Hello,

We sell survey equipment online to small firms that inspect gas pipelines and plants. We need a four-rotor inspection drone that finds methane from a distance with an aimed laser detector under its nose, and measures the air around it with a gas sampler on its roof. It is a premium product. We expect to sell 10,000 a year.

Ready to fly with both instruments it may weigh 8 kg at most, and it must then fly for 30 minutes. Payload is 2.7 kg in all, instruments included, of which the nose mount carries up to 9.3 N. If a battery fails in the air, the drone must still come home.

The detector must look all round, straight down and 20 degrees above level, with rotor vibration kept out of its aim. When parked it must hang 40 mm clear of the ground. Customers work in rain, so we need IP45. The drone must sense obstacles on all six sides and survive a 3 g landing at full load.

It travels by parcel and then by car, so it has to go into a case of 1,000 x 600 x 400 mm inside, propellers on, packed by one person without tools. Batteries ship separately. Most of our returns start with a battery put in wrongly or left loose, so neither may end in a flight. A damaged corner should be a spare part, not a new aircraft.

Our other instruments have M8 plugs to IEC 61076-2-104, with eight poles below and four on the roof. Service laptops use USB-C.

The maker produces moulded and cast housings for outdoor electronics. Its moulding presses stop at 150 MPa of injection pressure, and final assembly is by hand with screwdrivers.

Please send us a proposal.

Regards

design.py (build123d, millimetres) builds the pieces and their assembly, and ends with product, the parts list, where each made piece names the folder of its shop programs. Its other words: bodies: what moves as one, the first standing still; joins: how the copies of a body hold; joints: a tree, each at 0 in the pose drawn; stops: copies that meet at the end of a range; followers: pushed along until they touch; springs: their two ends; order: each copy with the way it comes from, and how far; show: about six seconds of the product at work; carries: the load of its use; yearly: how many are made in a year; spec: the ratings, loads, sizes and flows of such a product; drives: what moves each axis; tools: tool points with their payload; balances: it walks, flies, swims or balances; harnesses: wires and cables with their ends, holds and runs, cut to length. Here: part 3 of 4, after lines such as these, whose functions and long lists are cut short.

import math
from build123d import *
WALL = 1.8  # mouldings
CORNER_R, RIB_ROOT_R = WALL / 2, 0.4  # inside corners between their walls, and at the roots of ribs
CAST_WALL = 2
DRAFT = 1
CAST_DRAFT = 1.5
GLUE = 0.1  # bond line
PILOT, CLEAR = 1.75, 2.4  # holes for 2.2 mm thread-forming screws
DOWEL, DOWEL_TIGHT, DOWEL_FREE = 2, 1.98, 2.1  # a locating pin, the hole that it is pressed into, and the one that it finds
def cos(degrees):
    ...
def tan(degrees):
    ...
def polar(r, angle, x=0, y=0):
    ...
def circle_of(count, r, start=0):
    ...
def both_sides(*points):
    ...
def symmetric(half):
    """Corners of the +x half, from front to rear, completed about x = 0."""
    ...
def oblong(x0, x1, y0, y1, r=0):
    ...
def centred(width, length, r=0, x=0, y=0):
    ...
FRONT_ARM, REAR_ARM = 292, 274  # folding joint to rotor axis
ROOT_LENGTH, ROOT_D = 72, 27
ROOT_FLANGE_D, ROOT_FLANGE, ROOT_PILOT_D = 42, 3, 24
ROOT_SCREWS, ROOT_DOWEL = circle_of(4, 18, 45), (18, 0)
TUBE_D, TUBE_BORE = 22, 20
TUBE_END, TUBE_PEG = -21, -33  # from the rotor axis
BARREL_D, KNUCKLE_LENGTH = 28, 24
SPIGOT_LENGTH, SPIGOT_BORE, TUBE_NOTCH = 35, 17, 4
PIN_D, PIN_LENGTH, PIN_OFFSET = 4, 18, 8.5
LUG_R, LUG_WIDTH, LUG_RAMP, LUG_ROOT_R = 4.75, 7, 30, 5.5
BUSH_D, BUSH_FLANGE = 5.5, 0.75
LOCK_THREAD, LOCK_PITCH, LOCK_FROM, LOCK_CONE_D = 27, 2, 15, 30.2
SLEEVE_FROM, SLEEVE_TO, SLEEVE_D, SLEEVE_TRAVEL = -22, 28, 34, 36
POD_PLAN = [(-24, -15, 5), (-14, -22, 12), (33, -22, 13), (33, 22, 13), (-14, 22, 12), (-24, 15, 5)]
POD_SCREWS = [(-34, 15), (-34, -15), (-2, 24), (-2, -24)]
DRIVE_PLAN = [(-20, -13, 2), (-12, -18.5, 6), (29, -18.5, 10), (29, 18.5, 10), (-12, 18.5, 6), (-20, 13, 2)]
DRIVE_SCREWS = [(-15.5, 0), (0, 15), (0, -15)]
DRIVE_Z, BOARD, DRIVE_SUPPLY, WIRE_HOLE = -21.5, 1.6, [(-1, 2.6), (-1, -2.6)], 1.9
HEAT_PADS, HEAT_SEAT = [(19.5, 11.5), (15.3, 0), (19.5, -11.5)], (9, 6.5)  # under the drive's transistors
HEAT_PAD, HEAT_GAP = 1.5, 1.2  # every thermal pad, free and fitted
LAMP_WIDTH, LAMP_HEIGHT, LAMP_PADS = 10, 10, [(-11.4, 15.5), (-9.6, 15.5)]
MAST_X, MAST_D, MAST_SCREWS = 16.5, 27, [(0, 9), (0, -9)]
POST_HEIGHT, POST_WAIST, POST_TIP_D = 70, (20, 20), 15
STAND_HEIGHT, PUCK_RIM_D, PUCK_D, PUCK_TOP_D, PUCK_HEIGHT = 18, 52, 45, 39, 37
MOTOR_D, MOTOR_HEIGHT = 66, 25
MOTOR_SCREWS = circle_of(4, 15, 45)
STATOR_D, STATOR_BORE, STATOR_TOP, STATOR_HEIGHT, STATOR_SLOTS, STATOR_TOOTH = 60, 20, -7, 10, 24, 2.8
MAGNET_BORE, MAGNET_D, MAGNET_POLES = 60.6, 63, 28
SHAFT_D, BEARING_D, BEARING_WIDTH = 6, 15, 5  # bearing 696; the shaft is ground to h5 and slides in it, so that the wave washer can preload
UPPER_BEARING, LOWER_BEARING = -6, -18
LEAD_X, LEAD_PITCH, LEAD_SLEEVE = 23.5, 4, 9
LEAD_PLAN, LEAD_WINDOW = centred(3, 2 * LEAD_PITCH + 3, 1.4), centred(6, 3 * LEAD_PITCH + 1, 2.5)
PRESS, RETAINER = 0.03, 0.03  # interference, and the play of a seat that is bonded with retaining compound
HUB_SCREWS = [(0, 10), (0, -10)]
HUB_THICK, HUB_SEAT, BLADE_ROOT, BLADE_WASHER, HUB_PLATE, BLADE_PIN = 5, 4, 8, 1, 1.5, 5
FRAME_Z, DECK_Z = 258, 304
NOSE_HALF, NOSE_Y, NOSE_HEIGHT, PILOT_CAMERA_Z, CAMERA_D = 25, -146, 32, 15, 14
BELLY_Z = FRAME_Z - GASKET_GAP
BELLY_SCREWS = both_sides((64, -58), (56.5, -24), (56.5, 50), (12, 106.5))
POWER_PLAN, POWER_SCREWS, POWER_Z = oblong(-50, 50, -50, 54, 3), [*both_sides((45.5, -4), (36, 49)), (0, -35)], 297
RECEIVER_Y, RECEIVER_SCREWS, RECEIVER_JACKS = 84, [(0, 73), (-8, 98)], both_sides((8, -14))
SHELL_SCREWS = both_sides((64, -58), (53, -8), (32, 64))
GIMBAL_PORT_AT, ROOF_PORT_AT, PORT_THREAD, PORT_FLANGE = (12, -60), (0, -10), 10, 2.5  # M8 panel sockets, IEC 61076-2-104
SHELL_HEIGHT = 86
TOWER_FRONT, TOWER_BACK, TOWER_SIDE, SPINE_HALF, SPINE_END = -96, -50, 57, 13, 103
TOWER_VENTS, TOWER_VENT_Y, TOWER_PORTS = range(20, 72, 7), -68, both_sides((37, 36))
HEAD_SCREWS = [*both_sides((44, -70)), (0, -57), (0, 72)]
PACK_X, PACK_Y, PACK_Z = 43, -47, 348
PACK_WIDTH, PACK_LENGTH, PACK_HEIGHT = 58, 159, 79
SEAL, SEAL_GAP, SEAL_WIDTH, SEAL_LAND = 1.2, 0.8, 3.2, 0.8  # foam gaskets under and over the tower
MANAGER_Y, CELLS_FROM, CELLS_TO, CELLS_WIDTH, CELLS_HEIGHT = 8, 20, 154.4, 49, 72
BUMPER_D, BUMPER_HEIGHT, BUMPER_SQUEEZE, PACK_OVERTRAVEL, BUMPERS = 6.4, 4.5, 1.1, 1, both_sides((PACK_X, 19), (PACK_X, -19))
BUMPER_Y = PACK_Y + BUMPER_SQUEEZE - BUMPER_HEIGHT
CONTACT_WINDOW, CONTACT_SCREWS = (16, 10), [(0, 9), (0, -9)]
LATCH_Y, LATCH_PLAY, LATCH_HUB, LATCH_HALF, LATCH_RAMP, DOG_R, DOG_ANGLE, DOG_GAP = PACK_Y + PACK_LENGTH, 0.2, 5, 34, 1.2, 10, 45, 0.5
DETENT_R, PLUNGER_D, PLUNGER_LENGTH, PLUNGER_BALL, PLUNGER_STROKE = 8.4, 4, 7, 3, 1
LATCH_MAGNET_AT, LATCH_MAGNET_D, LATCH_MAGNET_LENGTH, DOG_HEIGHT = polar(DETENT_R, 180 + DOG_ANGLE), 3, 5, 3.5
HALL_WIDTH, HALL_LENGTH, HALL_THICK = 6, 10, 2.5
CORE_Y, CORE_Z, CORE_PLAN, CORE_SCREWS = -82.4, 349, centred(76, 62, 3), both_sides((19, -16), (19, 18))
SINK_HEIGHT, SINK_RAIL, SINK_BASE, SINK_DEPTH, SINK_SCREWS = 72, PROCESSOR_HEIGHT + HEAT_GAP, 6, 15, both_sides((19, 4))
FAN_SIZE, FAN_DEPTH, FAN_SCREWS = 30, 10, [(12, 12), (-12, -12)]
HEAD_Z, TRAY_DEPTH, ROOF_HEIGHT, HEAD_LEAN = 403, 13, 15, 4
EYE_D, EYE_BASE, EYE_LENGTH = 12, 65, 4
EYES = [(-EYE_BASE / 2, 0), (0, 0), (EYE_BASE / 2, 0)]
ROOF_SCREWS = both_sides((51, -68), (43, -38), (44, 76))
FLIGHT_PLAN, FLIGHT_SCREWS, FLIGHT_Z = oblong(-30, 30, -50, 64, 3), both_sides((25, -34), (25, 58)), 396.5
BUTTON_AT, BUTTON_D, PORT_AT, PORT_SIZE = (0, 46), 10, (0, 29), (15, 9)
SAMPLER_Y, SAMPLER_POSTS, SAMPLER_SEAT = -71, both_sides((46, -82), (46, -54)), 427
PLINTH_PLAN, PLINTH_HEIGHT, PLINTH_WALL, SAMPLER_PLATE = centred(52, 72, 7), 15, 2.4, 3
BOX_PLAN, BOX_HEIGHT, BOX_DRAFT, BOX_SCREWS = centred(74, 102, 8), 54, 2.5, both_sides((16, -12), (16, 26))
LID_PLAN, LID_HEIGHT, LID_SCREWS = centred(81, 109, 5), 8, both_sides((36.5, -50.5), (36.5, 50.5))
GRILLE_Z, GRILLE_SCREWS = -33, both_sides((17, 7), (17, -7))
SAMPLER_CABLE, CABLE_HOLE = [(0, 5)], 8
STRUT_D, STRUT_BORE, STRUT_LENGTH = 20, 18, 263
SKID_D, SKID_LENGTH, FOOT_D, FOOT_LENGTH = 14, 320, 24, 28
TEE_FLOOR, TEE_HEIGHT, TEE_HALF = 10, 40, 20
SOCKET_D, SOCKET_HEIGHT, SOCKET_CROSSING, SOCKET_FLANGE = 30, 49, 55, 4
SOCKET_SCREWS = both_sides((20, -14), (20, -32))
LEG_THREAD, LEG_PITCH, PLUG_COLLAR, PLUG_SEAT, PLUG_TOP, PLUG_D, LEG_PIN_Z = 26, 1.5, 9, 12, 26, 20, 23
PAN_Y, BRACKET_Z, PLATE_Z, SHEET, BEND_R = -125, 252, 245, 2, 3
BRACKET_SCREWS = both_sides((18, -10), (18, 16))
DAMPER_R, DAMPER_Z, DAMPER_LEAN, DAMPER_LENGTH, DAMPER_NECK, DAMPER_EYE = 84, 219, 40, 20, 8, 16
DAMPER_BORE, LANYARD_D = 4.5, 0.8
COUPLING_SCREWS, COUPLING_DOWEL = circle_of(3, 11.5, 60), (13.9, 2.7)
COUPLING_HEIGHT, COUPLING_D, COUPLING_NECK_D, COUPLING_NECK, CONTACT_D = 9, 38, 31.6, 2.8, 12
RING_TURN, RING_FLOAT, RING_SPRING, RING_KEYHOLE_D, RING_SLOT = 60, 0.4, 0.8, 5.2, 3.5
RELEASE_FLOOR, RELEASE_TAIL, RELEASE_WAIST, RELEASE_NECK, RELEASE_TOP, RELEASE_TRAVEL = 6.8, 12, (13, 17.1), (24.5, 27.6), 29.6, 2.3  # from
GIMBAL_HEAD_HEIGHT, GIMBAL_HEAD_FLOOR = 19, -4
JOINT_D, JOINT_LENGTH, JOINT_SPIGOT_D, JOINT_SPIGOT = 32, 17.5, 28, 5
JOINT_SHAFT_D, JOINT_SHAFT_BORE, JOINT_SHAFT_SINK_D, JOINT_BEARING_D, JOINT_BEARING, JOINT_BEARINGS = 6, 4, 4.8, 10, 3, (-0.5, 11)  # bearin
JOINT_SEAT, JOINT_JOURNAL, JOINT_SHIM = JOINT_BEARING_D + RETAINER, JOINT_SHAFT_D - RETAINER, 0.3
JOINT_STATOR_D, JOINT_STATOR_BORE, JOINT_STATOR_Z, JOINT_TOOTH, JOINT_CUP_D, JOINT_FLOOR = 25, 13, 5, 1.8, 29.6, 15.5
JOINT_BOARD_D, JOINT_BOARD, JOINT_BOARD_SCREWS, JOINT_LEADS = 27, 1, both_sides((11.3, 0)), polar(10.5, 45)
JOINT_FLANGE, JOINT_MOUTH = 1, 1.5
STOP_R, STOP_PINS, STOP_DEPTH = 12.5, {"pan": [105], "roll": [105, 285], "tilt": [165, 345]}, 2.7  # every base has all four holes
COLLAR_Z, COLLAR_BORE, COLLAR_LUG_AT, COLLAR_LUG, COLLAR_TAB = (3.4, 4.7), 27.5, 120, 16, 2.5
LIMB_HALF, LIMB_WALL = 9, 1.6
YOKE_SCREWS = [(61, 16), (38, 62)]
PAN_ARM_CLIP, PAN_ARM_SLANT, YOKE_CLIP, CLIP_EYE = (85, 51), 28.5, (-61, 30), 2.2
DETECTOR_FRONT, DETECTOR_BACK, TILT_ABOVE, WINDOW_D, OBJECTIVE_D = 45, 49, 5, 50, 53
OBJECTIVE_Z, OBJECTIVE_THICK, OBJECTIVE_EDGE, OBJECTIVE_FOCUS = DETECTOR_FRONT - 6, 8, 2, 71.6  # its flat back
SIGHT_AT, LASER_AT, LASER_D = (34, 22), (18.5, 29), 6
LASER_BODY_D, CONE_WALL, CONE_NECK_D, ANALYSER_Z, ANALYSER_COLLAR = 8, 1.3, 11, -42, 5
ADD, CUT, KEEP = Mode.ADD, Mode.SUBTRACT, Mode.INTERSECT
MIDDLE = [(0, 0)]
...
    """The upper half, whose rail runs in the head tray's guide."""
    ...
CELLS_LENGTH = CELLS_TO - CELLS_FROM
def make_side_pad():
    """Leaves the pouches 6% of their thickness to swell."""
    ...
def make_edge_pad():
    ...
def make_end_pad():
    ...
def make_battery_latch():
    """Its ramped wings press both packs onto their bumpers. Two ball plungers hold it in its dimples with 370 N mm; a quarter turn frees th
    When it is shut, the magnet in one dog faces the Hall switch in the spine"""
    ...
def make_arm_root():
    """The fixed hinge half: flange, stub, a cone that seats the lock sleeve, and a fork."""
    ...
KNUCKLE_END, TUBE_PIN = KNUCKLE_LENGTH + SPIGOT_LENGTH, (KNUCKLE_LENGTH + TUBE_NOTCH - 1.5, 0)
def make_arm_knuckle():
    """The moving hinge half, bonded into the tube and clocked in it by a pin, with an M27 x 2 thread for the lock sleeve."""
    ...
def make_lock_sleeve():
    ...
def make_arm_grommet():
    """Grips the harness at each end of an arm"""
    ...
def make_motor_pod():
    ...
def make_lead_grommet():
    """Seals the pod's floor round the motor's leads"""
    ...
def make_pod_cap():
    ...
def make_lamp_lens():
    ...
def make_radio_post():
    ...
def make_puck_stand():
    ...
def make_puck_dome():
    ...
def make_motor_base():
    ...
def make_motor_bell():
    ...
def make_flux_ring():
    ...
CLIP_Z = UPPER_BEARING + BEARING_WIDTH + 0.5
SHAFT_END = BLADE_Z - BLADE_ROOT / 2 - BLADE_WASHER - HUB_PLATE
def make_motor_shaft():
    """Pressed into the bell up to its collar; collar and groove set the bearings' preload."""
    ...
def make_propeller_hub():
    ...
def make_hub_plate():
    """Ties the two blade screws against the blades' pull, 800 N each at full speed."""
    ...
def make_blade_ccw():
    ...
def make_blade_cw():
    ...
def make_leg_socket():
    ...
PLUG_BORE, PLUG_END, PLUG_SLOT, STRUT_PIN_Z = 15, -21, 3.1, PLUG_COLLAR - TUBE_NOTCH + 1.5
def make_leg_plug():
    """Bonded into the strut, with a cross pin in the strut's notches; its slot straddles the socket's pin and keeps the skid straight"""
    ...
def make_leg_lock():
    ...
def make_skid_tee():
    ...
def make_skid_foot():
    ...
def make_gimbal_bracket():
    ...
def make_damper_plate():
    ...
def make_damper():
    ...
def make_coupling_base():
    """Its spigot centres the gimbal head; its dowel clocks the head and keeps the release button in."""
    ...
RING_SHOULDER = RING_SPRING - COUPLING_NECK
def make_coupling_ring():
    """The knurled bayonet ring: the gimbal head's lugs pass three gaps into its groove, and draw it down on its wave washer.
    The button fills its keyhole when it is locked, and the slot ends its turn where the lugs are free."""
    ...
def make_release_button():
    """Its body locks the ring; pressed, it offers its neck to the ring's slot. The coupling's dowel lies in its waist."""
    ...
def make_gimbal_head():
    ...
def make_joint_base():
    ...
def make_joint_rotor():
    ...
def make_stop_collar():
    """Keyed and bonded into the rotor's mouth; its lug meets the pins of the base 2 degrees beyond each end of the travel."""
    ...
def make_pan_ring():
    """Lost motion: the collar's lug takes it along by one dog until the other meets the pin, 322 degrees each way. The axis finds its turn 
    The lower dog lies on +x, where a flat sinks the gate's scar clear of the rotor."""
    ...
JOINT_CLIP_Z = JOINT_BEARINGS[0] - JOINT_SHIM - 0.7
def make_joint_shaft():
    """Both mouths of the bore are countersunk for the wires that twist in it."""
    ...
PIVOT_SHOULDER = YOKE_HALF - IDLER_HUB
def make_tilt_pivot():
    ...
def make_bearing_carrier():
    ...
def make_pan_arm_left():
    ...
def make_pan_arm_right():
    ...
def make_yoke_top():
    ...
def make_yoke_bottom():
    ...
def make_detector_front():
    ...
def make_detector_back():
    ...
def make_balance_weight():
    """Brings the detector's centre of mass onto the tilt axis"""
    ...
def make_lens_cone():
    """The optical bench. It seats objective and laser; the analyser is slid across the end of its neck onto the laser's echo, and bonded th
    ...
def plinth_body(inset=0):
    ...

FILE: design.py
def make_sampler_bracket():
    with BuildPart() as bracket:
        pad(symmetric([(53, -42, 6), (53, 25, 6), (34, 25, 4), (30, 41, 6)]), 0, SAMPLER_PLATE, 3)
        add(plinth_body())
        round_foot(bracket, SAMPLER_PLATE, PLINTH_WALL / 2)
        add(plinth_body(PLINTH_WALL), mode=CUT)
        bosses(BOX_SCREWS, 6.4, PLINTH_HEIGHT - 1, PLINTH_HEIGHT - 9, DRAFT)
        holes(BOX_SCREWS, 2.3, PLINTH_HEIGHT, PLINTH_HEIGHT - 9)
        holes([(x, y - SAMPLER_Y) for x, y in SAMPLER_POSTS], 3.5, 0, SAMPLER_PLATE)
        holes(SAMPLER_CABLE, CABLE_HOLE + 4, PLINTH_HEIGHT, PLINTH_HEIGHT - 3)
    return bracket.part


def box_body(inset=0):
    return prism(BOX_PLAN, 0, inset - BOX_HEIGHT, BOX_DRAFT, inset, 4 - inset)


def make_sampler_box():
    floor = (WALL - BOX_HEIGHT, -BOX_HEIGHT)
    with BuildPart() as box:
        add(box_body())
        pad(LID_PLAN, 0, -2, 3)
        bosses(LID_SCREWS, 7, -1, -10, DRAFT)
        add(box_body(WALL), mode=CUT)
        holes(LID_SCREWS, PILOT, 0, -8)
        holes(BOX_SCREWS, 3.2, *floor)
        holes(SAMPLER_CABLE, CABLE_HOLE, *floor)
        holes(GRILLE_SCREWS, 3.4, 1, -WALL - 1, on=GRILLE)
        for z, width in ((10, 12), (5, 19), (0, 21), (-5, 19), (-10, 12)):
            pocket(centred(width, 2.2, 1, 0, GRILLE_Z + z), -BOX_PLAN[0][1], 0, on=FORWARD)
        for x in (-28, 28):  # the sampled air leaves below
            pocket(centred(2.2, 30, 1, x, 20), *floor)
    return box.part


def lid_body(inset=0):
    return prism(BOX_PLAN, 0, LID_HEIGHT - inset, 8, inset, 3 - inset)


def make_sampler_lid():
    with BuildPart() as lid:
        pad(LID_PLAN, 0, 3, 3, edge=1)
        add(lid_body())
        add(lid_body(WALL), mode=CUT)
        holes(LID_SCREWS, CLEAR, 0, 3)
    return lid.part


# Bare circuit boards


def bare_board(plan, screws, d, wires=()):
    with BuildPart() as board:
        extrude(outline(plan), BOARD)
        add(pegs(screws, d, 0, BOARD) + pegs(wires, WIRE_HOLE, 0, BOARD), mode=CUT)
    return board.part


def make_power_board():
    return bare_board(POWER_PLAN, POWER_SCREWS, 2.7)


def make_core_board():
    return bare_board(CORE_PLAN, CORE_SCREWS, 2.2)


def make_flight_board():
    return bare_board(FLIGHT_PLAN, FLIGHT_SCREWS, 4)


def make_drive_board():
    return bare_board(DRIVE_PLAN, DRIVE_SCREWS, 2.2, DRIVE_SUPPLY)


def make_joint_board():
    with BuildPart() as board:
        turn(ring(JOINT_SHAFT_BORE + 1, JOINT_BOARD_D, 0, JOINT_BOARD))
        holes(JOINT_BOARD_SCREWS, 1.8, 0, JOINT_BOARD)
    return board.part


# Bought parts


def make_round(profile):
    """Plain round parts; springs, wave washers, bearing rings and inserts are drawn without coils, waves, balls or knurl"""
    with BuildPart() as part:
        turn(profile)
    return part.part


def make_screw(d, length, head, key):
    """head: its profile from the bearing face up; key: the hexagon socket across flats, or 0 for a cross recess."""
    top = head[-1][1]
    with BuildPart() as screw:
        turn([(0, -length), (0.76 * d, -length), (d, 0.12 * d - length), (d, 0), *head, (0, top)])
        with BuildSketch(Plane.XY.offset(top)):
            if key:
                RegularPolygon(key / 2, 6, major_radius=False)
            else:
                Rectangle(d, d / 4)
                Rectangle(d / 4, d)
        extrude(amount=-0.55 * min(top, d), mode=CUT)
    return screw.part


def make_cap_screw(d, length):
    head, key = {2: (3.8, 1.5), 2.5: (4.5, 2), 3: (5.5, 2.5)}[d]
    return make_screw(d, length, [(head, 0), (head, 0.9 * d), (0.91 * head, d)], key)


def make_button_screw(d, length):
    head, height, key = {2.5: (4.7, 1.4, 1.5), 3: (5.7, 1.65, 2)}[d]
    return make_screw(d, length, [(head, 0), (head, 0.15 * height), (0.91 * head, 0.4 * height), (0.45 * head, height)], key)


def make_pan_screw(d, length):
    head, height = {1.6: (3.2, 1.3), 2: (4, 1.6), 2.2: (4.2, 1.8), 2.9: (5.5, 2.4)}[d]
    return make_screw(d, length, [(head, 0), (head, height / 2), (0.62 * head, height)], 0)


def make_shoulder_screw(d, length, thread, reach, head, height):
    return make_screw(thread, reach, [(d, 0), (d, length), (head, length), (head, length + height)], d / 2)


def make_dowel(d, length):
    return make_round([(0, 0), (0.8 * d, 0), (d, d / 10), (d, length - d / 10), (0.8 * d, length), (0, length)])


def make_clip(groove, d, thickness, mouth):
    """A circlip, without its taper and its two lugs"""
    with BuildPart() as clip:
        turn(ring(groove, d, 0, thickness))
        pocket(oblong(0, d, -mouth / 2, mouth / 2), 0, thickness)
    return clip.part


def make_grommet(bore, hole, d, panel, lip):
    return make_round([(bore, -lip), (d, -lip), (d, 0), (hole, 0), (hole, panel), (d, panel), (d, panel + lip), (bore, panel + lip)])


def make_cable_clip():
    with BuildPart() as clip:
        pad(centred(3.8, 5), 0, CLIP_EYE + 1.9, edge=0.6)
        holes([(0, CLIP_EYE)], 2.4, -3, 3, on=FORWARD)
        pocket(centred(0.6, 6), CLIP_EYE, CLIP_EYE + 2)
    return clip.part


def make_lanyard():
    """A loop of wire rope through a damper and round both sheets, which catches the gimbal if the dampers tear out."""
    reach, inside = DAMPER_LENGTH / 2 + SHEET + 6, (DAMPER_BORE - LANYARD_D) / 2
    path = outline([(inside, -reach, 3), (20, -reach, 14), (20, reach, 14), (inside, reach, 3)]).outer_wire().moved(FORWARD.location)
    with BuildPart() as lanyard:
        with BuildSketch(Plane(path @ 0, z_dir=path % 0)):
            Circle(LANYARD_D / 2)
        sweep(path=path)
        bosses([(20, 0)], 2.2, -3, 3)
    return lanyard.part


PORT_CUPS, PORT_BOOT = Pos(0, 0, -7) * OVER, Pos(12, 0, PORT_FLANGE + 10) * ALONG_X.location


def make_port_socket():
    return make_round([(0, -7), (PORT_THREAD, -7), (PORT_THREAD, 0), (13, 0), (13, PORT_FLANGE), (8, PORT_FLANGE), (8, -3.5), (0, -3.5)])


def make_port_nut():
    with BuildPart() as nut:
        pad([(*corner, 0) for corner in circle_of(6, 6.5 / cos(30))], -WALL, -WALL - 2.5)
        holes(MIDDLE, PORT_THREAD, -WALL, -WALL - 2.5)
    return nut.part


def make_port_plug():
    with BuildPart() as plug:
        turn([(0, -3), (8, -3), (8, PORT_FLANGE), (11, PORT_FLANGE), (11, 8), (9, 8), (9, 15.5), (7, 16.5), (0, 16.5)])
        bosses(MIDDLE, 5, 0, -10, -3, Plane(PORT_BOOT))
    return plug.part


def make_strut():
    with BuildPart() as strut:
        turn(ring(STRUT_BORE, STRUT_D, 0, STRUT_LENGTH))
        for end, depth in ((0, TUBE_NOTCH), (STRUT_LENGTH, STRUT_LENGTH - TUBE_NOTCH)):
            pocket(centred(DOWEL_FREE, 2 * STRUT_D), end, depth)
    return strut.part


def make_arm_tube(arm, rolls):
    """A notch for the knuckle's pin in a left and in a right arm, and a hole for the pod cap's peg."""
    with BuildPart() as tube:
        turn(ring(TUBE_BORE, TUBE_D, KNUCKLE_LENGTH, arm + TUBE_END), ALONG_X)
        holes([(arm + TUBE_PEG, 0)], 3, 0, TUBE_D)
        with Locations(*[Rot(roll, 0, 0) for roll in rolls]):
            pocket(centred(2 * TUBE_NOTCH, DOWEL_FREE, 1, KNUCKLE_LENGTH), 0, TUBE_D)
    return tube.part


def make_stator_core(d, bore, height, slots, tooth, root):
    with BuildPart() as core:
        with BuildSketch():
            Circle(d / 2)
            Circle(root, mode=CUT)
            with PolarLocations(d / 2, slots, 180 / slots):
                Rectangle(d - 2 * root + 1, 1.2, mode=CUT)
            Circle(d / 2 - 1, mode=CUT)
            with PolarLocations((root + d / 2 - 1) / 2, slots):
                Rectangle(d / 2 - root, tooth)
            Circle(root)
            Circle(bore / 2, mode=CUT)
        extrude(amount=height)
    return core.part


def make_stator_winding(d, height, slots, tooth, root, overhang, sleeve=0):
    """A coil round each tooth, the ring of wire that links them, and the sleeve that leads the phases out."""
    width = 2 * (root + 0.3) * tan(180 / slots) - 0.3
    with BuildPart() as winding:
        with PolarLocations(0, slots):
            pad(oblong(-width / 2, width / 2, -overhang, height + overhang, 1.2), root + 0.3, d / 2 - 1.3, on=ALONG_X)
            pocket(oblong(-tooth / 2, tooth / 2, 0, height), root, d / 2, on=ALONG_X)
        turn(ring(2 * root + 1, 2 * root + 3, -overhang + 0.4, -0.2))
        if sleeve:
            with Locations((-LEAD_X, 0)):
                pad(LEAD_PLAN, 0.6 - overhang, -sleeve)
    return winding.part


def make_magnet_ring():
    with BuildPart() as magnets:
        turn(ring(MAGNET_BORE, MAGNET_D, -0.5, STATOR_HEIGHT + 0.5))
        with PolarLocations(MAGNET_BORE / 2, MAGNET_POLES):
            pocket(centred(2, 1), -0.5, STATOR_HEIGHT + 0.5)
    return magnets.part


def make_block(width, length, height):
    with BuildPart() as block:
        Box(width, length, height, align=(Align.CENTER, Align.CENTER, Align.MIN))
    return block.part


VISION_SOCKET, CAMERA_SOCKET, SENSOR_SOCKET, LAMP_BACK = Pos(16, 0, -7) * OVER, Pos(0, 0, -14) * OVER, Pos(0, 0, -26) * OVER, Pos(0, 0, -2.8) * OVER
RECEIVER_SOCKET, ANALYSER_SOCKETS = Pos(-5, 14, BOARD + 4.2), [Pos(x, y, BOARD + 4.2) for x, y in ((-10, -16), (19.5, 20), (19, 8))]


def socket_mouth(place, width=5.2, height=3, housed=False):
    """A JST socket: SH with four pins, unless other sizes are given."""
    if housed:
        pad(centred(width + 1.6, height + 1.4), 0, -4.2, on=Plane(place))
    pocket(centred(width, height), 0, -3, on=Plane(place))


def make_vision_module():
    """Two cameras and an infrared range sensor on one rigid bar."""
    with BuildPart() as module:
        pad(centred(EYE_BASE + 15, 14, 3), 0, -7)
        bosses(EYES, EYE_D, 0, EYE_LENGTH)
        holes(EYES[::2], EYE_D - 2, EYE_LENGTH, EYE_LENGTH - 1.5, 55)
        holes([(0, 2.7), (0, -2.7)], 4.4, EYE_LENGTH, EYE_LENGTH - 0.6)
        socket_mouth(VISION_SOCKET)
    return module.part


def make_camera():
    with BuildPart() as camera:
        pad(centred(16, 16, 4), 0, -14)
        bosses(MIDDLE, CAMERA_D - GLUE, 0, 4)
        holes(MIDDLE, CAMERA_D - 2, 4, 2.5, 55)
        socket_mouth(CAMERA_SOCKET)
    return camera.part


def make_fan_frame():
    with BuildPart() as frame:
        pad(centred(FAN_SIZE, FAN_SIZE, 2.5), 0, FAN_DEPTH)
        holes(MIDDLE, 27.6, 0, FAN_DEPTH)
        bosses(MIDDLE, 16, 0, 1.8)
        with PolarLocations(11, 3, -90):
            pad(centred(7, 3.4), 0, 1.8)
        holes(both_sides(*FAN_SCREWS), 3.2, 0, FAN_DEPTH)
    return frame.part


def make_fan_rotor():
    with BuildPart() as rotor:
        bosses(MIDDLE, 16, 2.2, FAN_DEPTH - 0.5)
        with PolarLocations(10, 7):
            pad(centred(6, 7), -0.3, 0.3, on=Plane(Pos(0, 0, 5.8) * Rot(45, 0, 0)))
    return rotor.part


def make_cell_stack():
    half, pitch = CELLS_HEIGHT / 2, 4.1
    with BuildPart() as cells:
        with GridLocations(pitch, 1, 12, 1):
            pad(centred(CELLS_WIDTH - 11 * pitch, CELLS_LENGTH, 1.5, 0, CELLS_FROM + CELLS_LENGTH / 2), -half, half)
        pad(oblong(-20, 20, CELLS_FROM, CELLS_TO), 1 - half, half - 1)
        pad(oblong(-23, 23, CELLS_FROM + 2, CELLS_TO - 2), 1 - half, half - 1)
    return cells.part

def make_plunger_body():
    """Its spring is not drawn"""
    bore, floor = PLUNGER_BALL + 0.1, -PLUNGER_BALL - 0.1
    return make_round([(0, -PLUNGER_LENGTH), (PLUNGER_D, -PLUNGER_LENGTH), (PLUNGER_D, 0), (bore, 0), (bore, floor), (0, floor)])


def make_plunger_ball():
    with BuildPart() as ball:
        with Locations((0, 0, PLUNGER_STROKE - PLUNGER_BALL / 2)):
            Sphere(PLUNGER_BALL / 2)
    return ball.part


CONTACT_BLADES = range(-6, 7, 3)


def make_battery_manager():
    with BuildPart() as manager:
        pad(centred(48, PACK_HEIGHT - 2 * WALL - RIB_ROOT_R, 3), MANAGER_Y, MANAGER_Y + BOARD, on=REARWARD)
        pad(centred(*CONTACT_WINDOW, 1), 0, MANAGER_Y, on=REARWARD)
        for x in CONTACT_BLADES:
            pocket(centred(0.8, 7, 0, x), 0, MANAGER_Y - 1, on=REARWARD)
    return manager.part


def make_battery_contact():
    with BuildPart() as contact:
        pad(centred(18, 24, 2), -WALL, -WALL - 8)
        pad(centred(*CONTACT_WINDOW, 1), -WALL, 2.2)
        for x in CONTACT_BLADES:
            pad(centred(0.8, 6, 0, x), 2.2, 9)
        holes(CONTACT_SCREWS, 2, -WALL, -WALL - 6)
    return contact.part


def make_receiver():
    with BuildPart() as receiver:
        pad(centred(26, 36, 2), 0, BOARD)
        pad(centred(22, 16, 1, 0, 1.5), BOARD, BOARD + 3)
        holes([(-x, y - RECEIVER_Y) for x, y in RECEIVER_SCREWS], 2.7, 0, BOARD)
        bosses(RECEIVER_JACKS, 2, BOARD, BOARD + 1.2)  # U.FL
        socket_mouth(RECEIVER_SOCKET, 7.7, 4.4, housed=True)
    return receiver.part


def make_analyser():
    """Signal board with the photodiode's tube in the objective's focus."""
    focus = OBJECTIVE_Z - OBJECTIVE_FOCUS - ANALYSER_Z
    with BuildPart() as analyser:
        pad(oblong(-17, 24, -19, 26, 4), 0, BOARD)
        pad(centred(20, 9, 1, 4, 18), BOARD, BOARD + 4)
        turn([(0, BOARD), (17, BOARD), (17, ANALYSER_COLLAR), (9, ANALYSER_COLLAR), (9, focus), (0, focus)])
        for place, pins in zip(ANALYSER_SOCKETS, (8, 4, 6)):
            socket_mouth(place, pins + 1.2, housed=True)
    return analyser.part


def make_gas_sensor():
    with BuildPart() as sensor:
        pad(centred(44, 30, 3), 0, -26)
        holes(MIDDLE, 25, 0, -4)
        holes(GRILLE_SCREWS, 3, 0, -8)
        socket_mouth(SENSOR_SOCKET)
    return sensor.part


def make_objective():
    """Convex toward the far target"""
    with BuildPart() as lens:
        with BuildSketch(FORWARD):
            with BuildLine():
                Polyline((0, OBJECTIVE_THICK), (0, 0), (OBJECTIVE_D / 2, 0), (OBJECTIVE_D / 2, OBJECTIVE_EDGE))
                TangentArc((0, OBJECTIVE_THICK), (OBJECTIVE_D / 2, OBJECTIVE_EDGE), tangent=(1, 0))
            make_face()
        revolve()
    return lens.part


def make_thumb_screw():
    with BuildPart() as screw:
        turn([(0, -10), (3, -10), (3, 0), (12, 0), (12, 2.5), (0, 2.5)])
        holes(circle_of(18, 6.3), 1.2, 0, 2.5)
    return screw.part


# Where the fasteners stand


def spots(places, points, z=0, turned=Location()):
    return [place * Pos(x, y, z) * turned for place in places for x, y in points]


def radial_screws(joints, z, r):
    return [joint * Rot(0, 0, angle) * Pos(0, r, z) * REARWARD.location for joint in joints for angle in (0, 180)]


BODY, SINK, MOUNT = Location(), Pos(0, CORE_Y, DECK_Z), Pos(0, PAN_Y, 0)
ALL_BLADES = [blade for pair in BLADES for blade in pair]
BLADE_SEAT = BLADE_ROOT / 2 + BLADE_WASHER
SCREWS = {
    "Root screw": spots(ROOT_SEATS, ROOT_SCREWS, ROOT_FLANGE),
    "Socket screw": spots([socket * SOCKET_BACK.location for socket in SOCKETS], SOCKET_SCREWS, SOCKET_FLANGE),
    "Sink screw": spots([SINK], SINK_SCREWS, -CAST_WALL, OVER),
    "Core screw": spots([CORE], CORE_SCREWS, BOARD),
    "Fan screw": spots([FAN], FAN_SCREWS, FAN_DEPTH),
    "Board screw": spots([BODY], POWER_SCREWS + RECEIVER_SCREWS, POWER_Z - BOARD, OVER),
    "Shell screw": spots([BODY], SHELL_SCREWS, DECK_Z + WALL),
    "Contact screw": spots(CONTACTS, CONTACT_SCREWS),
    "Tray screw": spots([BODY], HEAD_SCREWS, HEAD_Z - TRAY_DEPTH + WALL),
    "Flight screw": spots([BODY], FLIGHT_SCREWS, FLIGHT_Z + BOARD + 1.5),
    "Roof screw": spots([BODY], ROOF_SCREWS, HEAD_Z + WALL),
    "Belly screw": spots([BODY], BELLY_SCREWS, BELLY_Z - WALL, OVER),
    "Motor screw": spots(MOTORS, MOTOR_SCREWS, CAST_WALL),
    "Drive screw": spots(PODS, DRIVE_SCREWS, DRIVE_Z + BOARD),
    "Pod screw": spots(PODS, POD_SCREWS, 3.5),
    "Mast screw": spots(MASTS, MAST_SCREWS, -WALL, OVER),
    "Hub screw": spots(ROTORS, HUB_SCREWS, -MOTOR_HEIGHT - HUB_THICK, OVER),
    "Blade screw": spots(ALL_BLADES, MIDDLE, BLADE_SEAT + HUB_SEAT, OVER),
    "Bracket screw": spots([MOUNT], BRACKET_SCREWS, BRACKET_Z, OVER),
    "Coupling screw": spots([COUPLING], COUPLING_SCREWS, SHEET),
    "Joint board screw": spots(JOINT_BASES, JOINT_BOARD_SCREWS, -JOINT_SPIGOT - JOINT_BOARD, OVER),
    "Stator screw": radial_screws(JOINT_BASES[:1], -JOINT_SPIGOT / 2, JOINT_D / 2) + radial_screws([*JOINT_BASES[1:], IDLER], -JOINT_SPIGOT / 2, JOINT_D / 2 + 0.2),
    "Rotor screw": radial_screws(JOINT_ROTORS, JOINT_LENGTH + JOINT_SPIGOT / 2, JOINT_D / 2 + 0.2) + radial_screws([CARRIER], JOINT_SPIGOT / 2, JOINT_D / 2 + 0.2),
    "Yoke screw": spots([GIMBAL], YOKE_SCREWS, -WALL, OVER),
    "Thumb screw": spots([BODY], SAMPLER_POSTS, SAMPLER_SEAT + SAMPLER_PLATE),
    "Box screw": spots([SAMPLER], BOX_SCREWS, WALL - BOX_HEIGHT),
    "Grille screw": spots([SAMPLER * GRILLE.location], GRILLE_SCREWS),
    "Lid screw": spots([SAMPLER], LID_SCREWS, 3),
}
MOTOR_BEARINGS = [motor * Pos(0, 0, z) for motor in MOTORS for z in (LOWER_BEARING, UPPER_BEARING)]
GIMBAL_BEARINGS = [*[base * Pos(0, 0, z) for base in JOINT_BASES for z in JOINT_BEARINGS], IDLER * Pos(0, 0, PIVOT_SHOULDER)]
ARM_GROMMETS = [arm * ALONG_X.location * place for arm, length in zip(ARMS, ARM_LENGTHS) for place in (Pos(0, 0, -ROOT_LENGTH - 2.4), Pos(0, 0, length + TUBE_END) * OVER)]
SAMPLER_GROMMET = SAMPLER * Pos(*SAMPLER_CABLE[0], -BOX_HEIGHT)
CELLS = [pack * Pos(0, CELLS_FROM + CELLS_LENGTH / 2) for pack in PACKS]
STOPS = [base * Pos(*polar(STOP_R, angle), JOINT_FLANGE - STOP_DEPTH) for base, angles in zip(JOINT_BASES, STOP_PINS.values()) for angle in angles]
PAYLOAD_LEAD = MOUNT * Rot(0, 0, 115) * Pos((CONTACT_D - GLUE) / 2, 0, PLATE_Z + SHEET + 1.8) * ALONG_X.location
CLIPS = [GIMBAL * Pos(LIMB_WALL - LIMB_HALF, *PAN_ARM_CLIP) * Rot(PAN_ARM_SLANT, 0, 0) * ALONG_X.location, GIMBAL * Pos(*YOKE_CLIP, LIMB_WALL - LIMB_HALF)]
ARM_LAMPS = [pod * Pos(POD_PLAN[2][0] - WALL, 0) * Rot(0, -CAST_DRAFT, 0) * ALONG_X.location for pod in PODS]
VENTS = [Pos(side * (TOWER_SIDE - WALL), TOWER_VENT_Y, DECK_Z) * Rot(0, 0, 90 - 90 * side) * Rot(0, -DRAFT, 0) * Pos(0, 0, (TOWER_VENTS[0] + TOWER_VENTS[-1]) / 2) * ALONG_X.location for side in (1, -1)]
PORTS = spots([Pos(0, TOWER_FRONT + WALL, DECK_Z) * Rot(-DRAFT, 0, 0) * FORWARD.location], TOWER_PORTS)
FEET = [tee * face.location * Pos(0, 0, -SKID_LENGTH / 2) for tee in TEES for face in (FORWARD, REARWARD)]
SIGHT, LASER = spots([DETECTOR], [SIGHT_AT, LASER_AT], DETECTOR_FRONT - WALL)
ANALYSER, RECEIVER, GAS_SENSOR = DETECTOR * Pos(0, 0, ANALYSER_Z), POWER * Pos(0, RECEIVER_Y), SAMPLER * GRILLE.offset(-WALL).location
RELEASE_SPRING = RELEASE_TAIL - RELEASE_FLOOR

if __name__ == "__main__":
    m3_cap, m3_button, m25_button, m25_cap, m2_pan = make_cap_screw(3, 8), make_button_screw(3, 8), make_button_screw(2.5, 6), make_cap_screw(2.5, 8), make_pan_screw(2, 6)
    small_tapping, long_tapping, large_tapping = make_pan_screw(2.2, 6.5), make_pan_screw(2.2, 9.5), make_pan_screw(2.9, 9.5)
    circlip, camera, vision_module, beacon_lens = make_clip(5.7, 7.6, 0.7, 1.2), make_camera(), make_vision_module(), make_beacon_lens()
    battery_shell, battery_cover, cell_stack, battery_manager, battery_contact = make_battery_shell(), make_battery_cover(), make_cell_stack(), make_battery_manager(), make_battery_contact()
    arm_root, arm_knuckle, lock_sleeve, arm_grommet = make_arm_root(), make_arm_knuckle(), make_lock_sleeve(), make_arm_grommet()
    motor_pod, pod_cap, drive_board, lamp_lens = make_motor_pod(), make_pod_cap(), make_drive_board(), make_lamp_lens()
    radio_post, puck_stand, puck_dome = make_radio_post(), make_puck_stand(), make_puck_dome()
    motor_base, motor_bell, flux_ring, motor_shaft, magnet_ring = make_motor_base(), make_motor_bell(), make_flux_ring(), make_motor_shaft(), make_magnet_ring()
    stator_core, stator_winding = make_stator_core(STATOR_D, STATOR_BORE, STATOR_HEIGHT, STATOR_SLOTS, STATOR_TOOTH, 21), make_stator_winding(STATOR_D, STATOR_HEIGHT, STATOR_SLOTS, STATOR_TOOTH, 21, 2, LEAD_SLEEVE)
    propeller_hub, hub_plate, blade_ccw, blade_cw = make_propeller_hub(), make_hub_plate(), make_blade_ccw(), make_blade_cw()
    leg_socket, leg_plug, leg_lock, skid_tee, skid_foot, damper = make_leg_socket(), make_leg_plug(), make_leg_lock(), make_skid_tee(), make_skid_foot(), make_damper()
    joint_base, joint_rotor, joint_shaft, joint_board = make_joint_base(), make_joint_rotor(), make_joint_shaft(), make_joint_board()
    joint_core, joint_winding = make_stator_core(JOINT_STATOR_D, JOINT_STATOR_BORE, 8, 12, JOINT_TOOTH, 7.8), make_stator_winding(JOINT_STATOR_D, 8, 12, JOINT_TOOTH, 7.8, 1.4)
    assembly = Compound(children=[
        Pos(0, 0, FRAME_Z) * make_frame(),  # Frame-1
        Pos(0, 0, BELLY_Z) * make_belly_cover(),  # Belly cover-1
        Pos(0, 0, BELLY_Z) * make_belly_gasket(),  # Belly gasket-1
        Pos(0, 0, DECK_Z) * make_body_shell(),  # Body shell-1
        Pos(0, 0, DECK_Z) * make_deck_gasket(),  # Deck gasket-1
        Pos(0, 0, DECK_Z + SHELL_HEIGHT - SEAL_GAP) * make_neck_gasket(),  # Neck gasket-1
        *[place * OVER * make_block(24, 56, 0.3) for place in VENTS],  # Vent mesh
        *[place * OVER * make_round(ring(0, 7, 0, 0.3)) for place in PORTS],  # Port membrane
        Pos(0, 0, HEAD_Z) * make_head_tray(),  # Head tray-1
        Pos(0, 0, HEAD_Z) * make_roof_gasket(),  # Roof gasket-1
        Pos(0, 0, HEAD_Z) * make_roof_cover(),  # Roof cover-1
        Pos(*BUTTON_AT, ROOF_Z - WALL) * make_power_button(),  # Power button-1
        Pos(*PORT_AT, ROOF_Z) * make_port_cap(),  # Port cap-1
        ROOF_PORT * make_port_socket(),  # Roof socket-1
        ROOF_PORT * make_port_plug(),  # Sampler plug-1
        GIMBAL_PORT * make_port_socket(),  # Belly socket-1
        GIMBAL_PORT * make_port_plug(),  # Gimbal plug-1
        *[place * make_port_nut() for place in (ROOF_PORT, GIMBAL_PORT)],  # Socket nut
        SAMPLER_GROMMET * make_grommet(2.2, CABLE_HOLE, 11, WALL, 1.5),  # Cable grommet-1
        *[place * make_round(ring(3, 4, -6, 0)) for place in (*spots([BODY], SAMPLER_POSTS, SAMPLER_SEAT), LATCH_SEAT)],  # Insert
        *[place * vision_module for place in VISION],  # Vision module
        *[place * beacon_lens for place in LAMPS],  # Beacon lens
        *[place * make_round([(0, -2.8), (16, -2.8), (16, -1.2), (5, -1.2), (5, 0), (3, 1), (0, 1)]) for place in LAMPS],  # Lamp module
        *[place * camera for place in (PILOT_CAMERA * Pos(0, 0, -CAST_WALL), SIGHT)],  # Camera
        POWER * make_power_board(),  # Power board-1
        RECEIVER * make_receiver(),  # Satellite receiver-1
        CORE * make_core_board(),  # Core board-1
        CORE * Pos(0, 0, -SINK_RAIL) * make_block(15, 15, HEAT_PAD),  # Processor pad-1
        SINK * make_heat_sink(),  # Heat sink-1
        FAN * make_fan_frame(),  # Fan frame-1
        FAN * make_fan_rotor(),  # Fan rotor-1
        Pos(0, 0, FLIGHT_Z) * make_flight_board(),  # Flight board-1
        *[place * make_grommet(2.2, 4, 6, BOARD, 1.5) for place in spots([BODY], FLIGHT_SCREWS, FLIGHT_Z)],  # Board damper
        *[place * battery_contact for place in CONTACTS],  # Battery contact
        *[place * make_contact_seal() for place in CONTACTS],  # Contact seal
        *[pack * OVER * battery_shell for pack in PACKS],  # Battery shell
        *[pack * battery_cover for pack in PACKS],  # Battery cover
        *[cells * half * ALONG_X.offset(CELLS_WIDTH / 2).location * make_side_pad() for cells in CELLS for half in (BODY, OVER)],  # Side pad
        *[cells * half * Pos(0, 0, CELLS_HEIGHT / 2) * make_edge_pad() for cells in CELLS for half in (BODY, OVER)],  # Edge pad
        *[cells * end.offset(CELLS_LENGTH / 2).location * make_end_pad() for cells in CELLS for end in (REARWARD, FORWARD)],  # End pad
        *[place * make_round([(0, 0), (BUMPER_D, 0), (BUMPER_D - 1.4, BUMPER_HEIGHT), (0, BUMPER_HEIGHT)]) for place in spots([Pos(0, BUMPER_Y, PACK_Z) * REARWARD.location], BUMPERS)],  # Pack bumper
        *[pack * cell_stack for pack in PACKS],  # Cell stack
        *[pack * battery_manager for pack in PACKS],  # Battery manager
        LATCH * make_battery_latch(),  # Battery latch-1
        LATCH_MAGNET * make_round(ring(0, LATCH_MAGNET_D, 0, LATCH_MAGNET_LENGTH)),  # Latch magnet-1
        LATCH_SENSOR * make_block(HALL_WIDTH, HALL_LENGTH, HALL_THICK),  # Latch sensor-1
        LATCH * Pos(0, 0, LATCH_HUB) * make_round(ring(4.3, 9, 0, 0.8)),  # Latch washer-1
        LATCH_SEAT * make_shoulder_screw(4, 6, 3, 7, 7, 3),  # Latch screw-1
        *[place * make_plunger_body() for place in PLUNGERS],  # Plunger body
        *[place * make_plunger_ball() for place in PLUNGERS],  # Plunger ball
        *[hinge * arm_root for hinge in HINGES],  # Arm root
        *[hinge * arm_knuckle for hinge in HINGES],  # Arm knuckle
        *[seat * Pos(*ROOT_DOWEL, ROOT_FLANGE - 6) * make_dowel(DOWEL, 6) for seat in ROOT_SEATS],  # Root dowel
        *[hinge * Pos(*TUBE_PIN, SPIGOT_BORE / 2 - 0.2) * make_dowel(DOWEL, 3) for hinge in HINGES],  # Tube pin
        *[hinge * Pos(0, PIN_OFFSET, -PIN_LENGTH / 2) * make_dowel(PIN_D, PIN_LENGTH) for hinge in HINGES],  # Hinge pin
        *[hinge * Pos(0, PIN_OFFSET) * half * Pos(0, 0, LUG_WIDTH / 2) * make_round([(PIN_D - PRESS, -3.25), (BUSH_D, -3.25), (BUSH_D, 0), (9.5, 0), (9.5, BUSH_FLANGE), (PIN_D - PRESS, BUSH_FLANGE)]) for hinge in HINGES for half in (BODY, OVER)],  # Hinge bush
        *[arm * ALONG_X.location * lock_sleeve for arm in ARMS],  # Lock sleeve
        *[arm * make_arm_tube(FRONT_ARM, HINGE_ROLLS[:2]) for arm in ARMS[:2]],  # Front tube
        *[arm * make_arm_tube(REAR_ARM, HINGE_ROLLS[2:]) for arm in ARMS[2:]],  # Rear tube
        *[place * arm_grommet for place in ARM_GROMMETS],  # Arm grommet
        *[pod * motor_pod for pod in PODS],  # Motor pod
        *[pod * pod_cap for pod in PODS],  # Pod cap
        *[pod * Pos(0, 0, DRIVE_Z) * drive_board for pod in PODS],  # Drive board
        *[place * make_block(8, 5.5, HEAT_PAD) for place in spots(PODS, HEAT_PADS, DRIVE_Z - HEAT_GAP)],  # Drive pad
        *[motor * Pos(LEAD_X, 0, CAST_WALL) * make_lead_grommet() for motor in MOTORS],  # Lead grommet
        *[place * lamp_lens for place in ARM_LAMPS],  # Lamp lens
        *[place * Pos(0, LAMP_HEIGHT / 2, -1.2) * OVER * make_block(10, 8, BOARD) for place in ARM_LAMPS],  # Arm lamp
        *[mast * radio_post for mast in MASTS[:2]],  # Radio post
        *[mast * make_round([(0, 14), (4, 14), (4, 20), (9, 20), (9, POST_HEIGHT - WALL), (0, POST_HEIGHT - WALL)]) for mast in MASTS[:2]],  # Radio antenna
        *[mast * puck_stand for mast in MASTS[2:]],  # Puck stand
        *[mast * Pos(0, 0, STAND_HEIGHT + GLUE) * puck_dome for mast in MASTS[2:]],  # Puck dome
        *[mast * Pos(0, 0, STAND_HEIGHT) * make_round([(0, 0), (36, 0), (36, 2), (26, 2), (26, 30), (0, 30)]) for mast in MASTS[2:]],  # Satellite antenna
        *[motor * motor_base for motor in MOTORS],  # Motor base
        *[motor * Pos(0, 0, STATOR_TOP) * OVER * stator_core for motor in MOTORS],  # Stator core
        *[motor * Pos(0, 0, STATOR_TOP) * OVER * stator_winding for motor in MOTORS],  # Stator winding
        *[place * make_round(ring(9.3, BEARING_D, 0, BEARING_WIDTH)) for place in MOTOR_BEARINGS],  # Motor bearing outer
        *[place * make_round(ring(SHAFT_D, 8.9, 0, BEARING_WIDTH)) for place in MOTOR_BEARINGS],  # Motor bearing inner
        *[rotor * motor_bell for rotor in ROTORS],  # Motor bell
        *[rotor * flux_ring for rotor in ROTORS],  # Flux ring
        *[rotor * Pos(0, 0, STATOR_TOP - STATOR_HEIGHT) * magnet_ring for rotor in ROTORS],  # Magnet ring
        *[rotor * motor_shaft for rotor in ROTORS],  # Motor shaft
        *[rotor * Pos(0, 0, CLIP_Z - 0.5) * make_round(ring(6.1, 8.8, 0, 0.5)) for rotor in ROTORS],  # Preload washer
        *[place * circlip for place in spots(ROTORS, MIDDLE, CLIP_Z) + spots(JOINT_ROTORS, MIDDLE, JOINT_CLIP_Z)],  # Circlip
        *[rotor * Pos(0, 0, -MOTOR_HEIGHT - HUB_THICK) * propeller_hub for rotor in ROTORS],  # Propeller hub
        *[rotor * Pos(0, 0, SHAFT_END) * hub_plate for rotor in ROTORS],  # Hub plate
        *[place * blade_cw for place in BLADES[0] + BLADES[3]],  # Blade CW
        *[place * blade_ccw for place in BLADES[1] + BLADES[2]],  # Blade CCW
        *[blade * Pos(0, 0, z) * make_round(ring(5.3, 10, 0, BLADE_WASHER)) for blade in ALL_BLADES for z in (BLADE_ROOT / 2, -BLADE_SEAT)],  # Blade washer
        *[blade * Pos(0, 0, -BLADE_SEAT - HUB_PLATE - 0.5) * make_round(ring(5.3, 10, 0, 0.5)) for blade in ALL_BLADES],  # Blade spring
        *[place * make_shoulder_screw(BLADE_PIN, 16, 4, 8, 9, 4) for place in SCREWS["Blade screw"]],  # Blade screw
        *[socket * leg_socket for socket in SOCKETS],  # Leg socket
        *[socket * Pos(0, 14, LEG_PIN_Z) * FORWARD.location * make_dowel(3, 28) for socket in SOCKETS],  # Leg pin
        *[socket * leg_plug for socket in SOCKETS],  # Leg plug
        *[socket * leg_lock for socket in SOCKETS],  # Leg lock
        *[tee * Pos(0, 0, TEE_FLOOR) * make_strut() for tee in TEES],  # Strut
        *[socket * Pos(0, STRUT_D / 2, STRUT_PIN_Z) * FORWARD.location * make_dowel(DOWEL, STRUT_D) for socket in SOCKETS],  # Strut pin
        *[place * make_round(ring(SKID_D - 2, SKID_D, 0, SKID_LENGTH)) for place in FEET[::2]],  # Skid
        *[tee * skid_tee for tee in TEES],  # Skid tee
        *[place * skid_foot for place in FEET],  # Skid foot
        MOUNT * Pos(0, 0, BRACKET_Z) * make_gimbal_bracket(),  # Gimbal bracket-1
        MOUNT * Pos(0, 0, PLATE_Z) * make_damper_plate(),  # Damper plate-1
        *[place * damper for place in DAMPERS],  # Damper
        *[place * make_lanyard() for place in DAMPERS[1::2]],  # Lanyard
        COUPLING * make_coupling_base(),  # Coupling base-1
        COUPLING * Rot(0, 0, -RING_TURN / 2) * make_coupling_ring(),  # Coupling ring-1
        COUPLING * make_round(ring(32, COUPLING_D, -COUPLING_NECK, RING_SHOULDER)),  # Ring spring-1
        GIMBAL_HEAD * Pos(*COUPLING_DOWEL, -2) * make_dowel(DOWEL, 10),  # Coupling dowel-1
        RELEASE * make_release_button(),  # Release button-1
        RELEASE * Pos(0, 0, RELEASE_FLOOR) * make_round(ring(3.5, 4.2, 0, RELEASE_SPRING)),  # Release spring-1
        GIMBAL_HEAD * make_round(ring(0, CONTACT_D - GLUE, 1.5, COUPLING_HEIGHT + SHEET + 3.6)),  # Payload socket-1
        GIMBAL_HEAD * make_round([(0, GIMBAL_HEAD_FLOOR), (CONTACT_D - GLUE, GIMBAL_HEAD_FLOOR), (CONTACT_D - GLUE, -2.2), (CONTACT_D - 1, -2.2), (CONTACT_D - 1, 1.5), (0, 1.5)]),  # Payload plug-1
        GIMBAL_HEAD * make_gimbal_head(),  # Gimbal head-1

        *[base * joint_base for base in JOINT_BASES],  # Joint base
        *[base * Pos(0, 0, JOINT_STATOR_Z) * joint_core for base in JOINT_BASES],  # Joint stator
        *[base * Pos(0, 0, JOINT_STATOR_Z) * joint_winding for base in JOINT_BASES],  # Joint winding
        *[place * joint_board for place in JOINT_BOARDS],  # Joint board
        *[place * make_round(ring(7.9, JOINT_BEARING_D, 0, JOINT_BEARING)) for place in GIMBAL_BEARINGS],  # Joint bearing outer
        *[place * make_round(ring(JOINT_SHAFT_D, 7.7, 0, JOINT_BEARING)) for place in GIMBAL_BEARINGS],  # Joint bearing inner
        *[place * make_grommet(2.2, JOINT_SHAFT_BORE + 1, 5.8, JOINT_BOARD, 0.4) for place in JOINT_BOARDS[:2]],  # Wire bush
        *[rotor * Pos(0, 0, JOINT_BEARINGS[0]) * make_round(ring(JOINT_SHAFT_D + 0.05, 7.5, -JOINT_SHIM, 0)) for rotor in JOINT_ROTORS],  # Joint shim
        *[rotor * joint_rotor for rotor in JOINT_ROTORS],  # Joint rotor
        *[rotor * Rot(0, 0, COLLAR_LUG_AT) * make_stop_collar() for rotor in JOINT_ROTORS],  # Stop collar
        JOINT_BASES[0] * Rot(0, 0, STOP_PINS["pan"][0] + 180) * make_pan_ring(),  # Pan ring-1
        STOPS[0] * make_dowel(DOWEL, 4),  # Pan pin-1
        *[place * make_dowel(DOWEL, 6) for place in STOPS[1:]],  # Stop pin
        *[rotor * joint_shaft for rotor in JOINT_ROTORS],  # Joint shaft
        *[rotor * Pos(0, 0, JOINT_STATOR_Z) * make_round(ring(JOINT_STATOR_D + 0.5, JOINT_CUP_D - 0.06, 0, 8)) for rotor in JOINT_ROTORS],  # Joint magnet
        *[rotor * Pos(0, 0, -4) * make_round(ring(JOINT_SHAFT_D + 0.05, 9, 0, 2.5)) for rotor in JOINT_ROTORS],  # Encoder magnet
        GIMBAL * ALONG_X.location * make_pan_arm_left(),  # Pan arm left-1
        GIMBAL * ALONG_X.location * make_pan_arm_right(),  # Pan arm right-1
        GIMBAL * make_yoke_top(),  # Yoke top-1
        GIMBAL * make_yoke_bottom(),  # Yoke bottom-1
        *[place * make_cable_clip() for place in CLIPS],  # Cable clip
        IDLER * make_tilt_pivot(),  # Tilt pivot-1
        CARRIER * make_bearing_carrier(),  # Bearing carrier-1
        DETECTOR * make_detector_front(),  # Detector front-1
        DETECTOR * make_detector_back(),  # Detector back-1
        DETECTOR * Pos(0, 0, WALL - DETECTOR_BACK) * make_balance_weight(),  # Balance weight-1
        DETECTOR * make_lens_cone(),  # Lens cone-1
        DETECTOR * Pos(0, 0, OBJECTIVE_Z) * make_objective(),  # Objective-1
        LASER * make_round([(0, -20), (LASER_BODY_D, -20), (LASER_BODY_D, 0), (LASER_D, 0), (LASER_D, 2), (0, 2)]),  # Laser-1
        ANALYSER * make_analyser(),  # Analyser-1
        Pos(0, SAMPLER_Y, SAMPLER_SEAT) * make_sampler_bracket(),  # Sampler bracket-1
        SAMPLER * make_sampler_box(),  # Sampler box-1
        SAMPLER * make_sampler_lid(),  # Sampler lid-1
        GAS_SENSOR * make_gas_sensor(),  # Gas sensor-1
        *[place * make_thumb_screw() for place in SCREWS["Thumb screw"]],  # Thumb screw
        *[place * m3_cap for place in SCREWS["Root screw"]],  # Root screw
        *[place * m3_cap for place in SCREWS["Socket screw"]],  # Socket screw
        *[place * m3_button for place in SCREWS["Sink screw"]],  # Sink screw
        *[place * m3_button for place in SCREWS["Motor screw"]],  # Motor screw
        *[place * make_button_screw(3, 10) for place in SCREWS["Hub screw"]],  # Hub screw
        *[place * m3_button for place in SCREWS["Bracket screw"]],  # Bracket screw
        *[place * m3_button for place in SCREWS["Grille screw"]],  # Grille screw
        *[place * m3_button for place in SCREWS["Shell screw"]],  # Shell screw
        *[place * m25_cap for place in SCREWS["Pod screw"]],  # Pod screw
        *[place * m25_button for place in SCREWS["Board screw"]],  # Board screw
        *[place * m25_button for place in SCREWS["Coupling screw"]],  # Coupling screw
        *[place * make_cap_screw(2.5, 16) for place in SCREWS["Fan screw"]],  # Fan screw
        *[place * make_pan_screw(2, 5) for place in SCREWS["Core screw"]],  # Core screw
        *[place * m2_pan for place in SCREWS["Contact screw"]],  # Contact screw
        *[place * m2_pan for place in SCREWS["Belly screw"]],  # Belly screw
        *[place * m2_pan for place in SCREWS["Drive screw"]],  # Drive screw
        *[place * m2_pan for place in SCREWS["Stator screw"]],  # Stator screw
        *[place * m2_pan for place in SCREWS["Rotor screw"]],  # Rotor screw
        *[place * make_pan_screw(1.6, 4) for place in SCREWS["Joint board screw"]],  # Joint board screw
        *[place * large_tapping for place in SCREWS["Tray screw"]],  # Tray screw
        *[place * large_tapping for place in SCREWS["Box screw"]],  # Box screw
        *[place * long_tapping for place in SCREWS["Flight screw"]],  # Flight screw
        *[place * small_tapping for place in SCREWS["Roof screw"]],  # Roof screw
        *[place * small_tapping for place in SCREWS["Mast screw"]],  # Mast screw
        *[place * small_tapping for place in SCREWS["Yoke screw"]],  # Yoke screw
        *[place * long_tapping for place in SCREWS["Lid screw"]],  # Lid screw
    ])


# The product's pieces


def made(name, material, finish, **more):
    return {name: {"folder": name.lower().replace(" ", "_"), "material": material, "finish": finish, **more}}


def unit(name, sold_as, material, finish, grams, **more):
    return {name: {"bought": sold_as, "material": material, "finish": finish, "grams": grams, **more}}


def standard(size, *names, lock="threadlocker"):
    """Screws that form their own thread lock themselves. Those that pass through ASA or PC-ABS have a dry nylon patch, as threadlocker cracks these."""
    return {name: {"bought": size if size.startswith("TAPPING") else f"{size} with {lock}", "finish": "blackened steel"} for name in names}


def thread(male, d, pitch, start, end):
    return {"male": male, "d": d, "pitch": pitch, "from": start, "to": end}


CAST, BAR, NYLON, BLEND = "aluminium A380", "aluminium 6061-T6", "PA6-GF30", "PC-ABS"
GREY, BLACK, PALE = "#3a4049 plastic", "#1d1f23 plastic", "#d6d1cb plastic"
PAINTED, ANODISED, CARBON = "#343941 paint", "#1d1f23 anodised", "#232529 plastic"
ROTOR_STATOR, JOINT_STATOR = "wound brushless motor stator 6010, 24 slots, 130 KV, 52.8 V, 18 A peak", "wound brushless gimbal motor stator 2508, 12 slots, 13.6 V, 1 A peak"
COOLING_FAN, PLUNGER = "axial fan 30 x 30 x 10, 5 V, 7 m3/h", "smooth-bodied spring ball plunger 4 x 7, ball 3, 12 to 18 N"
SOCKET_THREADS = [thread(True, PORT_THREAD, 0.75, [0, 0, 0], [0, 0, -7]), thread(False, 8, 1, [0, 0, PORT_FLANGE], [0, 0, -3.5])]
PLUG_THREADS = [thread(True, 8, 1, [0, 0, PORT_FLANGE], [0, 0, -3])]
PIECES = {
    **made("Frame", CAST, PAINTED), **made("Belly cover", BLEND, GREY), **made("Belly gasket", "foam", "black rubber"),  # closed-cell EPDM
    **made("Body shell", NYLON, GREY), **made("Head tray", BLEND, GREY), **made("Roof cover", BLEND, GREY), **made("Roof gasket", "silicone", "black rubber"),
    **made("Deck gasket", "foam", "black rubber"), **made("Neck gasket", "foam", "black rubber"), **made("Contact seal", "foam", "black rubber"), **made("Lead grommet", "silicone", "black rubber"),
    **made("Battery cover", "PC-ABS V0", "#434c58 plastic"), **made("Side pad", "foam", "black rubber"), **made("Edge pad", "foam", "black rubber"), **made("End pad", "foam", "black rubber"),
    **made("Power button", "rubber EPDM", "black rubber"), **made("Port cap", "silicone", "black rubber"), **made("Beacon lens", "PC", "clear"),
    **made("Heat sink", "aluminium 6063-T6", "aluminium"), **made("Battery shell", "PC-ABS V0", "#434c58 plastic"), **made("Battery latch", NYLON, BLACK),
    **made("Power board", "FR4", "green plastic"), **made("Core board", "FR4", "green plastic"), **made("Flight board", "FR4", "green plastic"),
    **made("Drive board", "FR4", "green plastic"), **made("Joint board", "FR4", "green plastic"),
    **made("Arm root", BAR, ANODISED),
    **made("Arm knuckle", BAR, ANODISED, threads=[thread(True, LOCK_THREAD, LOCK_PITCH, [LOCK_FROM, 0, 0], [KNUCKLE_LENGTH - 1, 0, 0])]),
    **made("Lock sleeve", NYLON, BLACK, threads=[thread(False, LOCK_THREAD, LOCK_PITCH, [0, 0, LOCK_FROM], [0, 0, SLEEVE_TO])]),
    **made("Arm grommet", "silicone", "black rubber"), **made("Motor pod", CAST, PAINTED), **made("Pod cap", NYLON, GREY),
    **made("Lamp lens", "PC", "#35e6b4 plastic"),  # it is clear, and has this colour when lit
    **made("Radio post", "PC", GREY), **made("Puck stand", "PC", GREY), **made("Puck dome", "PC", GREY),
    **made("Motor base", CAST, "#1d1f23 paint"), **made("Motor bell", CAST, "#1d1f23 paint"), **made("Flux ring", "mild steel S235", "#1d1f23 paint"),
    **made("Motor shaft", "stainless steel 420", "stainless steel"), **made("Propeller hub", CAST, "#1d1f23 paint"), **made("Hub plate", BAR, ANODISED),
    **made("Blade CW", NYLON, CARBON), **made("Blade CCW", NYLON, CARBON),
    **made("Leg socket", CAST, PAINTED, threads=[thread(False, LEG_THREAD, LEG_PITCH, [0, 0, 0], [0, 0, PLUG_COLLAR])]),
    **made("Leg lock", BAR, ANODISED, threads=[thread(True, LEG_THREAD, LEG_PITCH, [0, 0, 0], [0, 0, 6])]),
    **made("Leg plug", BAR, ANODISED), **made("Skid tee", NYLON, BLACK), **made("Skid foot", "rubber EPDM", "black rubber"),
    **made("Gimbal bracket", "aluminium 5052-H32", ANODISED), **made("Damper plate", "aluminium 5052-H32", ANODISED), **made("Damper", "silicone", "black rubber"),
    **made("Coupling base", BAR, ANODISED), **made("Coupling ring", BAR, ANODISED), **made("Release button", "stainless steel 303", "blackened steel"), **made("Gimbal head", BAR, ANODISED),
    **made("Joint base", BAR, ANODISED), **made("Joint rotor", BAR, ANODISED), **made("Joint shaft", "stainless steel 303", "stainless steel"),
    **made("Tilt pivot", BAR, ANODISED), **made("Bearing carrier", BAR, ANODISED), **made("Stop collar", NYLON, BLACK), **made("Pan ring", "acetal (POM)", BLACK),
    **made("Pan arm left", NYLON, CARBON), **made("Pan arm right", NYLON, CARBON), **made("Yoke top", NYLON, CARBON), **made("Yoke bottom", NYLON, CARBON),
    **made("Detector front", BLEND, CARBON), **made("Detector back", BLEND, CARBON), **made("Lens cone", BLEND, BLACK), **made("Balance weight", "mild steel S235", "zinc steel"),
    **made("Sampler bracket", NYLON, BLACK), **made("Sampler box", "ASA", PALE), **made("Sampler lid", "ASA", PALE),
    **unit("Front tube", "carbon fibre tube 22 x 20 x 247, cut, notched and drilled", "carbon fibre epoxy", CARBON, 25),
    **unit("Rear tube", "carbon fibre tube 22 x 20 x 229, cut, notched and drilled", "carbon fibre epoxy", CARBON, 23),
    **unit("Strut", "carbon fibre tube 20 x 18 x 263, cut and notched", "carbon fibre epoxy", CARBON, 24),
    **unit("Skid", "carbon fibre tube 14 x 12 x 320", "carbon fibre epoxy", CARBON, 20),
    **unit("Stator core", ROTOR_STATOR, "electrical steel", "steel", 103), **unit("Stator winding", ROTOR_STATOR, "copper", "copper", 38),
